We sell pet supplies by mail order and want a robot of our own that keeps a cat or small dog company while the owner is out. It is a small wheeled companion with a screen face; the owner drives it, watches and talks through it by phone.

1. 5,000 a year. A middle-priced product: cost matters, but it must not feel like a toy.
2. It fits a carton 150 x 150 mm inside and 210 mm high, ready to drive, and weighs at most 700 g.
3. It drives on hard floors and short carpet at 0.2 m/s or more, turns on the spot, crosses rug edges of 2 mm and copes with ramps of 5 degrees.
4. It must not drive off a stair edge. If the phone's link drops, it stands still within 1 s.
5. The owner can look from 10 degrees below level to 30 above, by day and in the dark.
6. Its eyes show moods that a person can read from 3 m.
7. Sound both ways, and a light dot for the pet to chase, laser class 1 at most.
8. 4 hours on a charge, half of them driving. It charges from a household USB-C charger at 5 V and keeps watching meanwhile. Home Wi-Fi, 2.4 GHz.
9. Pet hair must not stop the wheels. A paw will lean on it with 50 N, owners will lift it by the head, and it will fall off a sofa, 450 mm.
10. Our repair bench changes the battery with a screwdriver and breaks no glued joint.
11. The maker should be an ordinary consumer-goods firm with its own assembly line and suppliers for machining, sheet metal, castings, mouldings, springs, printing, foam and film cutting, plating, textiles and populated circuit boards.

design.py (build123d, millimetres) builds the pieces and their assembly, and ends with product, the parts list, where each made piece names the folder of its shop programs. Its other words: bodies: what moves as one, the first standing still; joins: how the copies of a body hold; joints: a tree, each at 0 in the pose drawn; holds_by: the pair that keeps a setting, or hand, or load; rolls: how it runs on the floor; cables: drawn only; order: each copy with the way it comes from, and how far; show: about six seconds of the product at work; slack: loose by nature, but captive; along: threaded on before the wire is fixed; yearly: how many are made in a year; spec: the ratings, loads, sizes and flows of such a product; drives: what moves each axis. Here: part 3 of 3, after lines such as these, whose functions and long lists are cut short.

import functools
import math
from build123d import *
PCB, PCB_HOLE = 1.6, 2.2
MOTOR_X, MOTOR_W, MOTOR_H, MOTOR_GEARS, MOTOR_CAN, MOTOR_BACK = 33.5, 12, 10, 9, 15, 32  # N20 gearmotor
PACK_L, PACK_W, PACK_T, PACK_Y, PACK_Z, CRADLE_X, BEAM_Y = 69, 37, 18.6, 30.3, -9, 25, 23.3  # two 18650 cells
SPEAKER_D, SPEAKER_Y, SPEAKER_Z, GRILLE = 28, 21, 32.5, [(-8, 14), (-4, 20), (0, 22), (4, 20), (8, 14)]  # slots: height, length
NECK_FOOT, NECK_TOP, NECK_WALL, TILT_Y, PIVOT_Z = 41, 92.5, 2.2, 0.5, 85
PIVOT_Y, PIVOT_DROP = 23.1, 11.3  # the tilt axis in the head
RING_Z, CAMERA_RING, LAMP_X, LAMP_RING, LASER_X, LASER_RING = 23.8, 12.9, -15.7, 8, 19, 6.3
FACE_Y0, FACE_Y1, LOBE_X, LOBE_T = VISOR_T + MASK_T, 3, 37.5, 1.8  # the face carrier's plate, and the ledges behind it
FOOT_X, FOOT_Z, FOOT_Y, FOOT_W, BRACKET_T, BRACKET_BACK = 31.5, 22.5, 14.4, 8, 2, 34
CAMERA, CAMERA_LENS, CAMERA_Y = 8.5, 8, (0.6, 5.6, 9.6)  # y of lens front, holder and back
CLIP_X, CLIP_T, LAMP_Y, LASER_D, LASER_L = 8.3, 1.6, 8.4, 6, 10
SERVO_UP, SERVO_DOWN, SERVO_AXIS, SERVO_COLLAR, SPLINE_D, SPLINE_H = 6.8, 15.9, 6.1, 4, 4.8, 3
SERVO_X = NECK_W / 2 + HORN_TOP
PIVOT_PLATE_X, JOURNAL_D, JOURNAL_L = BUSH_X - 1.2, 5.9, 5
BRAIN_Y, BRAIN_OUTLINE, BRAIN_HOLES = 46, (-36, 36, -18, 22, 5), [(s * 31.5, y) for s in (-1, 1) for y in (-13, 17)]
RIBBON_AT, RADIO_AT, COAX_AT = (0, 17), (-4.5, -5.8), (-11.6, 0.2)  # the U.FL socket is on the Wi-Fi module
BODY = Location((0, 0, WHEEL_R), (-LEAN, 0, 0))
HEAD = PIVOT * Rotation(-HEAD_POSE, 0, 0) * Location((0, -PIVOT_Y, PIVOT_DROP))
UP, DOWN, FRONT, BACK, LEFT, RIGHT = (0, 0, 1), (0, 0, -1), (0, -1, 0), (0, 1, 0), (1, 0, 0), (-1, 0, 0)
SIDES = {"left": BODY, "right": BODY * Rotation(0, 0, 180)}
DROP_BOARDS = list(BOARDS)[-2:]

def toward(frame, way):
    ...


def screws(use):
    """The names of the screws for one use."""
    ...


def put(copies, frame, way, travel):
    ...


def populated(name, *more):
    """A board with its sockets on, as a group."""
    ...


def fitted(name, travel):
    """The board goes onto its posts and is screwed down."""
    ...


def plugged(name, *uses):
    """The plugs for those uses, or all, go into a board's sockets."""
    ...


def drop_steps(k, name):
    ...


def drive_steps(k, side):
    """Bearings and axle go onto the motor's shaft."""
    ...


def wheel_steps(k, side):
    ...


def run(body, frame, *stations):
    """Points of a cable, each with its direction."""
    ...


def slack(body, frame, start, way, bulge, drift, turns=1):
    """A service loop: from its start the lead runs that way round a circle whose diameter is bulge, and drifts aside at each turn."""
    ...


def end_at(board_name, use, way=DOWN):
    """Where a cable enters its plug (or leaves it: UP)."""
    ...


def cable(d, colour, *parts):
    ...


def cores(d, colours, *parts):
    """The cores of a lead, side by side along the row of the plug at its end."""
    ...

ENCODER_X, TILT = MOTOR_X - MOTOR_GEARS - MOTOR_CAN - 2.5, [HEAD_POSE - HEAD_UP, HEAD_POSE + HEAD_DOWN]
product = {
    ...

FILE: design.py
    # The wheels run free at 0.47 m/s; the controller allows 0.25. The bridge limits each motor to 0.67 A, which is 0.19 N m and spares its gears. The tyres slip at 0.08.
    # The centre of mass lies 12 behind the axle and 64 high, and the caster carries a third of the weight. It lifts at 10.5 degrees or 1.8 m/s2 (head down: 9.6 and 1.65).
    # Braking at 1.4 m/s2 after 20 ms takes 27 mm, and a dead stop only rocks the robot. Downhill, speed and braking are halved; a reverse ends when the inertial sensor feels the caster lift.
    # Each drop sensor watches a spot 39 ahead of the axle and 54 from the middle, in its tyre's track. A floor that lies 5 lower is a drop; steps of 3 are climbed.
    # Nothing looks down behind, so the robot turns on the spot and backs only along the track on which it came.
    # The servo's zero is trimmed at the final test against the ends of the neck's slot, which also take a push on the head. The chin clears the body by 1 at the limit and by 0.5 at the stop.
    "drives": [
        *[{"joint": f"{name} wheel", "by": [f"Gearmotor-{k}", f"Gearmotor shaft-{k}"], "rated": 0.12, "peak": 0.19, "speed": 600} for k, name in enumerate(SIDES, 1)],
        {"joint": "tilt", "by": ["Servo output-1", "Servo case-1"], "rated": 0.06, "peak": 0.18, "speed": 120}],
    "rolls": {"along": list(FRONT), "wheels": [["left wheel", "Tyre-1"], ["right wheel", "Tyre-2"]]},
    # Rails: the pack (7.4 V, 4 A fuse) is charged from USB-C (5 V, 1.5 A at most) by a boost charger. The slider enables both step-down converters on the main board.
    #   6 V, 3 A, from the pack: DRV8833 bridge (0.67 A a side) -> left and right motor cables (PH 6: motor pair, 3.3 V, ground, encoder A and B).
    #   5 V, 3 A, from the charger's system output, so that the robot watches on its cable without cycling the pack; 2.4 A with all at its peak: amplifier (0.6 A) -> speaker lead;
    #     two neck leads (GH 5, each with 1 A contacts for 5 V and ground; one has I2C and heartbeat, the other I2S) -> head board -> servo lead (0.8 A at stall), eye cable (0.35 A, LED matrix driver on I2C), night light.
    #   3.3 V in the body, linear off the 5 V, 0.11 A (0.2 W lost): motion controller, inertial sensor, encoders; chest cable (distance sensor on I2C); belly cable (power switch) -> two drop leads (I2C).
    #   3.3 V in the head, linear off the 5 V, 0.45 A at its peak and 0.3 on average (0.5 W lost): Wi-Fi module, microphone, laser (3 V through a resistor and a transistor, as the night light); 2.8 V and 1.2 V -> camera ribbon.
    # There is no stop button and no brake. On a drop, and 300 ms after the last heartbeat, the bridge ramps the motors down and then shorts them. It sleeps only at a standstill, as on the charger.
    "cables": [
        *[core for s, name in ((1, "left"), (-1, "right")) for core in cores(
            1.2, "red white black", run("body", BODY, ((s * ENCODER_X, -MOTOR_W / 2, 2), FRONT), ((s * 4, -14, 10), UP), ((s * 12, -18.5, 28), (s, -0.55, 0))), end_at("Main board", f"{name} motor"))],
        *cores(1.3, "black black white red red", run("body", BODY, ((0, PACK_Y - 15.8, -2.5), (0, -0.6, 1)), ((0, 9.5, 12), UP), ((10.5, 8.5, 31), LEFT)), end_at("Main board", "battery")),
        *cores(0.8, "red black white yellow green blue orange", end_at("Belly board", "belly", UP), run("body", BODY, ((0, -14, 0), UP), ((-0.5, -9, 15), UP), ((-9.5, -9.5, 26), RIGHT)), end_at("Main board", "belly")),
        *[core for s, name, on in zip((1, -1), SIDES, DROP_BOARDS) for core in cores(
            0.6, "red black white yellow", end_at(on, "drop", UP), run("body", BODY, ((s * 26, -6.5, -11.5), (-s, 0.1, 0.35)), ((s * 17, -8, -9.7), (-s, -0.2, 0))), end_at("Belly board", f"{name} drop"))],
        *cores(0.8, "red black white yellow", end_at("Chest board", "chest", UP), run("body", BODY, ((0, -28, 22), UP), ((3, -23, 34), (0.5, 0.7, 0.5)), ((15, -12, 34), (1, 0.5, -0.5))), end_at("Main board", "chest")),
        *cores(1, "red black", run("body", BODY, ((0, SPEAKER_Y - 3.7, SPEAKER_Z - 8.9), FRONT)), slack("body", BODY, (-11, 10, 24.5), RIGHT, (0, 0, 14), (0, 3.5, 0)), end_at("Main board", "speaker")),

        # Each lead to the head board has a loop, so that it is plugged in while the head's back stands 50 off. The neck's two pass behind the horn's screw.
        *cores(0.8, "red black white yellow green", end_at("Main board", "neck bus", UP), run("body", BODY, ((-13, 3, 33), (1, 0, 0.3)), ((0, 3.7, NECK_FOOT + 3), UP), ((0, 3.7, NECK_TOP - 3), UP)),
               run("head", HEAD, ((1, 28, 17), UP), ((3, 21.5, 23.5), FRONT), ((6, 15, 17.5), DOWN), ((11, 20, 12.5), BACK)), end_at("Head board", "neck bus")),
        *cores(0.8, "red black blue orange grey", end_at("Main board", "neck sound", UP), run("body", BODY, ((0, 4.8, NECK_FOOT - 1), UP), ((0, 4.8, NECK_TOP - 3), UP)),
               run("head", HEAD, ((-5, 29, 16), UP), ((-5.5, 22, 23), FRONT), ((-4.5, 14.5, 14), DOWN), ((6, 19.5, 7), BACK)), end_at("Head board", "neck sound")),
        *cores(1.1, "brown red orange", run("head", HEAD, ((SERVO_X + 12, PIVOT_Y, -PIVOT_DROP - SERVO_AXIS), DOWN), ((SERVO_X + 12, 28, -22.3), BACK), ((SERVO_X + 12, 33, -17), UP), ((SERVO_X + 12, 33, 4), UP),
                                            ((SERVO_X + 12, 27, 10), FRONT), ((SERVO_X + 11.5, 20, 15), UP), ((SERVO_X + 9, 25.5, 20), BACK)), end_at("Head board", "servo")),
        *cores(0.8, "red black white yellow", end_at("Eye board", "eyes", UP), slack("head", HEAD, (-20.5, 26, 0), BACK, (0, 0, -19), (-5, 0, 0)), end_at("Head board", "eyes")),
        *cores(0.9, "red black", run("head", HEAD, ((LAMP_X, LAMP_Y + 4, RING_Z), (0, 0.2, -1)), ((LAMP_X - 0.5, 13.1, 18.5), DOWN)), slack("head", HEAD, (-18, 25, 12.5), BACK, (-15, 0, 0), (0, 0, 3.5)), end_at("Head board", "lamp")),
        *cores(0.7, "red black", run("head", HEAD, ((LASER_X, FACE_Y1 + LASER_L, RING_Z), BACK)), slack("head", HEAD, (20, 21.5, 25), BACK, (0, 0, -10), (-2.5, 0, 0), 2), end_at("Head board", "laser")),
        # The camera's ribbon lies in a Z and is 12.5 wide at its socket
        cable(0.3, "orange", run("head", HEAD, ((0, CAMERA_Y[2] - 0.25, RING_Z + CAMERA / 2), UP), ((0, 13, 32), BACK)), slack("head", HEAD, (0, 40, 32), BACK, (0, 0, -3), (0, 0, 0), 0.5),
              slack("head", HEAD, (0, 16, 29), FRONT, (0, 0, -3), (0, 0, 0), 0.5), run("head", HEAD, ((0, 39, 26), BACK), ((0, BRAIN_Y - PCB - 0.9, RIBBON_AT[1] + 2.8), DOWN))),
        cable(1.1, "grey", slack("head", HEAD, (PIVOT_PLATE_X - BRACKET_T - 0.85, 28, -3), BACK, (0, 0, -17), (-2.5, 0, 0)),
              run("head", HEAD, ((-18, 37.5, -1), BACK), ((COAX_AT[0] - 2, BRAIN_Y - PCB - 2.2, COAX_AT[1]), LEFT)))],
    # For service the rear shell comes off by four screws and bares the main board's plugs, while head and front shell stay fixed. Four more free the belly pan, with caster and battery,
    # and its inserts then bare the front shell's two.
    "order": [
        {"put": ["Belly pan-1"]}, put("Caster cup-1", BODY, UP, 30), put(screws("cup"), BODY, UP, 15), put("Caster ball-1", BODY, DOWN, 15),
        *[step for k, name in enumerate(DROP_BOARDS, 1) for step in drop_steps(k, name)],
        populated("Belly board", put(["Power switch-1", "Switch lever-1"], BODY, DOWN, 10), put("Switch slider-1", BODY, DOWN, 10)),
        *fitted("Belly board", 30), plugged("Belly board"),
        put("Drive frame-1", BODY, UP, 50), put(screws("pan"), BODY, DOWN, 25),
        *[step for k, side in enumerate(SIDES.values(), 1) for step in (*drive_steps(k, side), put(f"@drive {k}", BODY, UP, 30), put(f"Motor clamp-{k}", BODY, UP, 30))],
        put(screws("clamps"), BODY, UP, 20), put("Battery-1", BODY, UP, 40),
        {"group": "strap", "steps": [{"put": ["Battery strap-1"]}, put("Battery pad-1", BODY, DOWN, 10)]}, put("@strap", BODY, UP, 20), put(screws("strap"), BODY, UP, 20),
        populated("Main board", put("Charging socket-1", BODY, UP, 10)), *fitted("Main board", 20), plugged("Main board", "left motor", "right motor", "battery", "belly"),
        populated("Chest board", put("Distance sensor-1", BODY, FRONT, 5), put("Sensor gasket-1", BODY, FRONT, 10)),
        {"group": "chest", "steps": [{"put": ["Front shell-1"]}, put("Chest window-1", BODY, FRONT, 15), *fitted("Chest board", 50), plugged("Chest board")]},
        put("@chest", BODY, FRONT, 60), put(screws("front"), BODY, FRONT, 30), plugged("Main board", "chest"),
        populated("Eye board"),
        {"group": "clip", "steps": [{"put": ["Camera clip-1"]}, put("Camera pad-1", HEAD, FRONT, 10)]},
        {"group": "face", "steps": [{"put": ["Face carrier-1"]}, put(["Eye diffuser-1", "Eye diffuser-2"], HEAD, FRONT, 10), put("Pixel mask-1", HEAD, FRONT, 10), *fitted("Eye board", 20), plugged("Eye board"),
                                    put(["Camera-1", "Night light-1", "Laser-1"], HEAD, BACK, 20), put("@clip", HEAD, BACK, 15), put(screws("clip"), HEAD, BACK, 15)]},
        {"group": "pivot", "steps": [{"put": ["Pivot plate-1"]}, put("Antenna-1", HEAD, RIGHT, 30)]},
        # The neck's leads are threaded, plugs first, before the bush goes in. The horn's screw is driven through the bush.
        {"group": "yoke", "steps": [{"put": ["Neck-1"]}, put("Pivot bush-1", HEAD, RIGHT, 10)]},
        {"group": "tilt", "steps": [{"put": ["Servo bracket-1"]}, put(["Servo case-1", "Servo output-1"], HEAD, BACK, 25), put(screws("servo"), HEAD, RIGHT, 15),
                                    put("Servo horn-1", HEAD, RIGHT, 10), put("@yoke", HEAD, RIGHT, 15), put("Horn screw-1", HEAD, RIGHT, 25)]},
        populated("Head board", put("Ribbon socket-1", HEAD, FRONT, 10)),
        # The head's back waits 50 behind its front while the plugs, the ribbon and the antenna's lead go in.
        {"group": "skull", "steps": [{"put": ["Head back-1"]}, *fitted("Head board", 30), plugged("Head board")]},
        {"group": "head", "steps": [{"put": ["Head front-1"]}, put("@face", HEAD, FRONT, 25), put(screws("carrier"), HEAD, BACK, 25), put("@tilt", HEAD, BACK, 40), put(screws("feet")[2:], HEAD, BACK, 25),
                                    {"put": ["@pivot"], "path": [[-JOURNAL_L, 0, 0], [round(40 * v, 2) for v in toward(HEAD, BACK)]]}, put(screws("feet")[:2], HEAD, BACK, 25),
                                    put("@skull", HEAD, BACK, 45), put(screws("head"), HEAD, BACK, 40), put("Visor-1", HEAD, FRONT, 10)]},
        put("@head", BODY, BACK, 70), put(screws("neck"), BODY, BACK, 30), plugged("Main board", "neck bus", "neck sound", "speaker"),
        {"group": "back", "steps": [{"put": ["Rear shell-1"]}, put("Speaker-1", BODY, FRONT, 30)]}, put("@back", BODY, BACK, 70), put(screws("rear"), BODY, BACK, 60),
        put(["Left insert-1", "Right insert-1"], BODY, DOWN, 25),
        *[step for k, side in enumerate(SIDES.values(), 1) for step in wheel_steps(k, side)]],
    "show": [
        {"light": True, "seconds": 0.4}, {"move": {"tilt": TILT[1]}, "seconds": 0.9}, {"move": {"roll": 160}, "seconds": 1.4},
        {"move": {"tilt": TILT[0]}, "seconds": 1.1}, {"move": {"tilt": 8}, "seconds": 0.6}, {"move": {"roll": 0, "tilt": 0}, "seconds": 1.6}],
    "spec": {"grams": 630, "size": [131, None, 182], "volts": 7.4, "run_hours": 4},
}
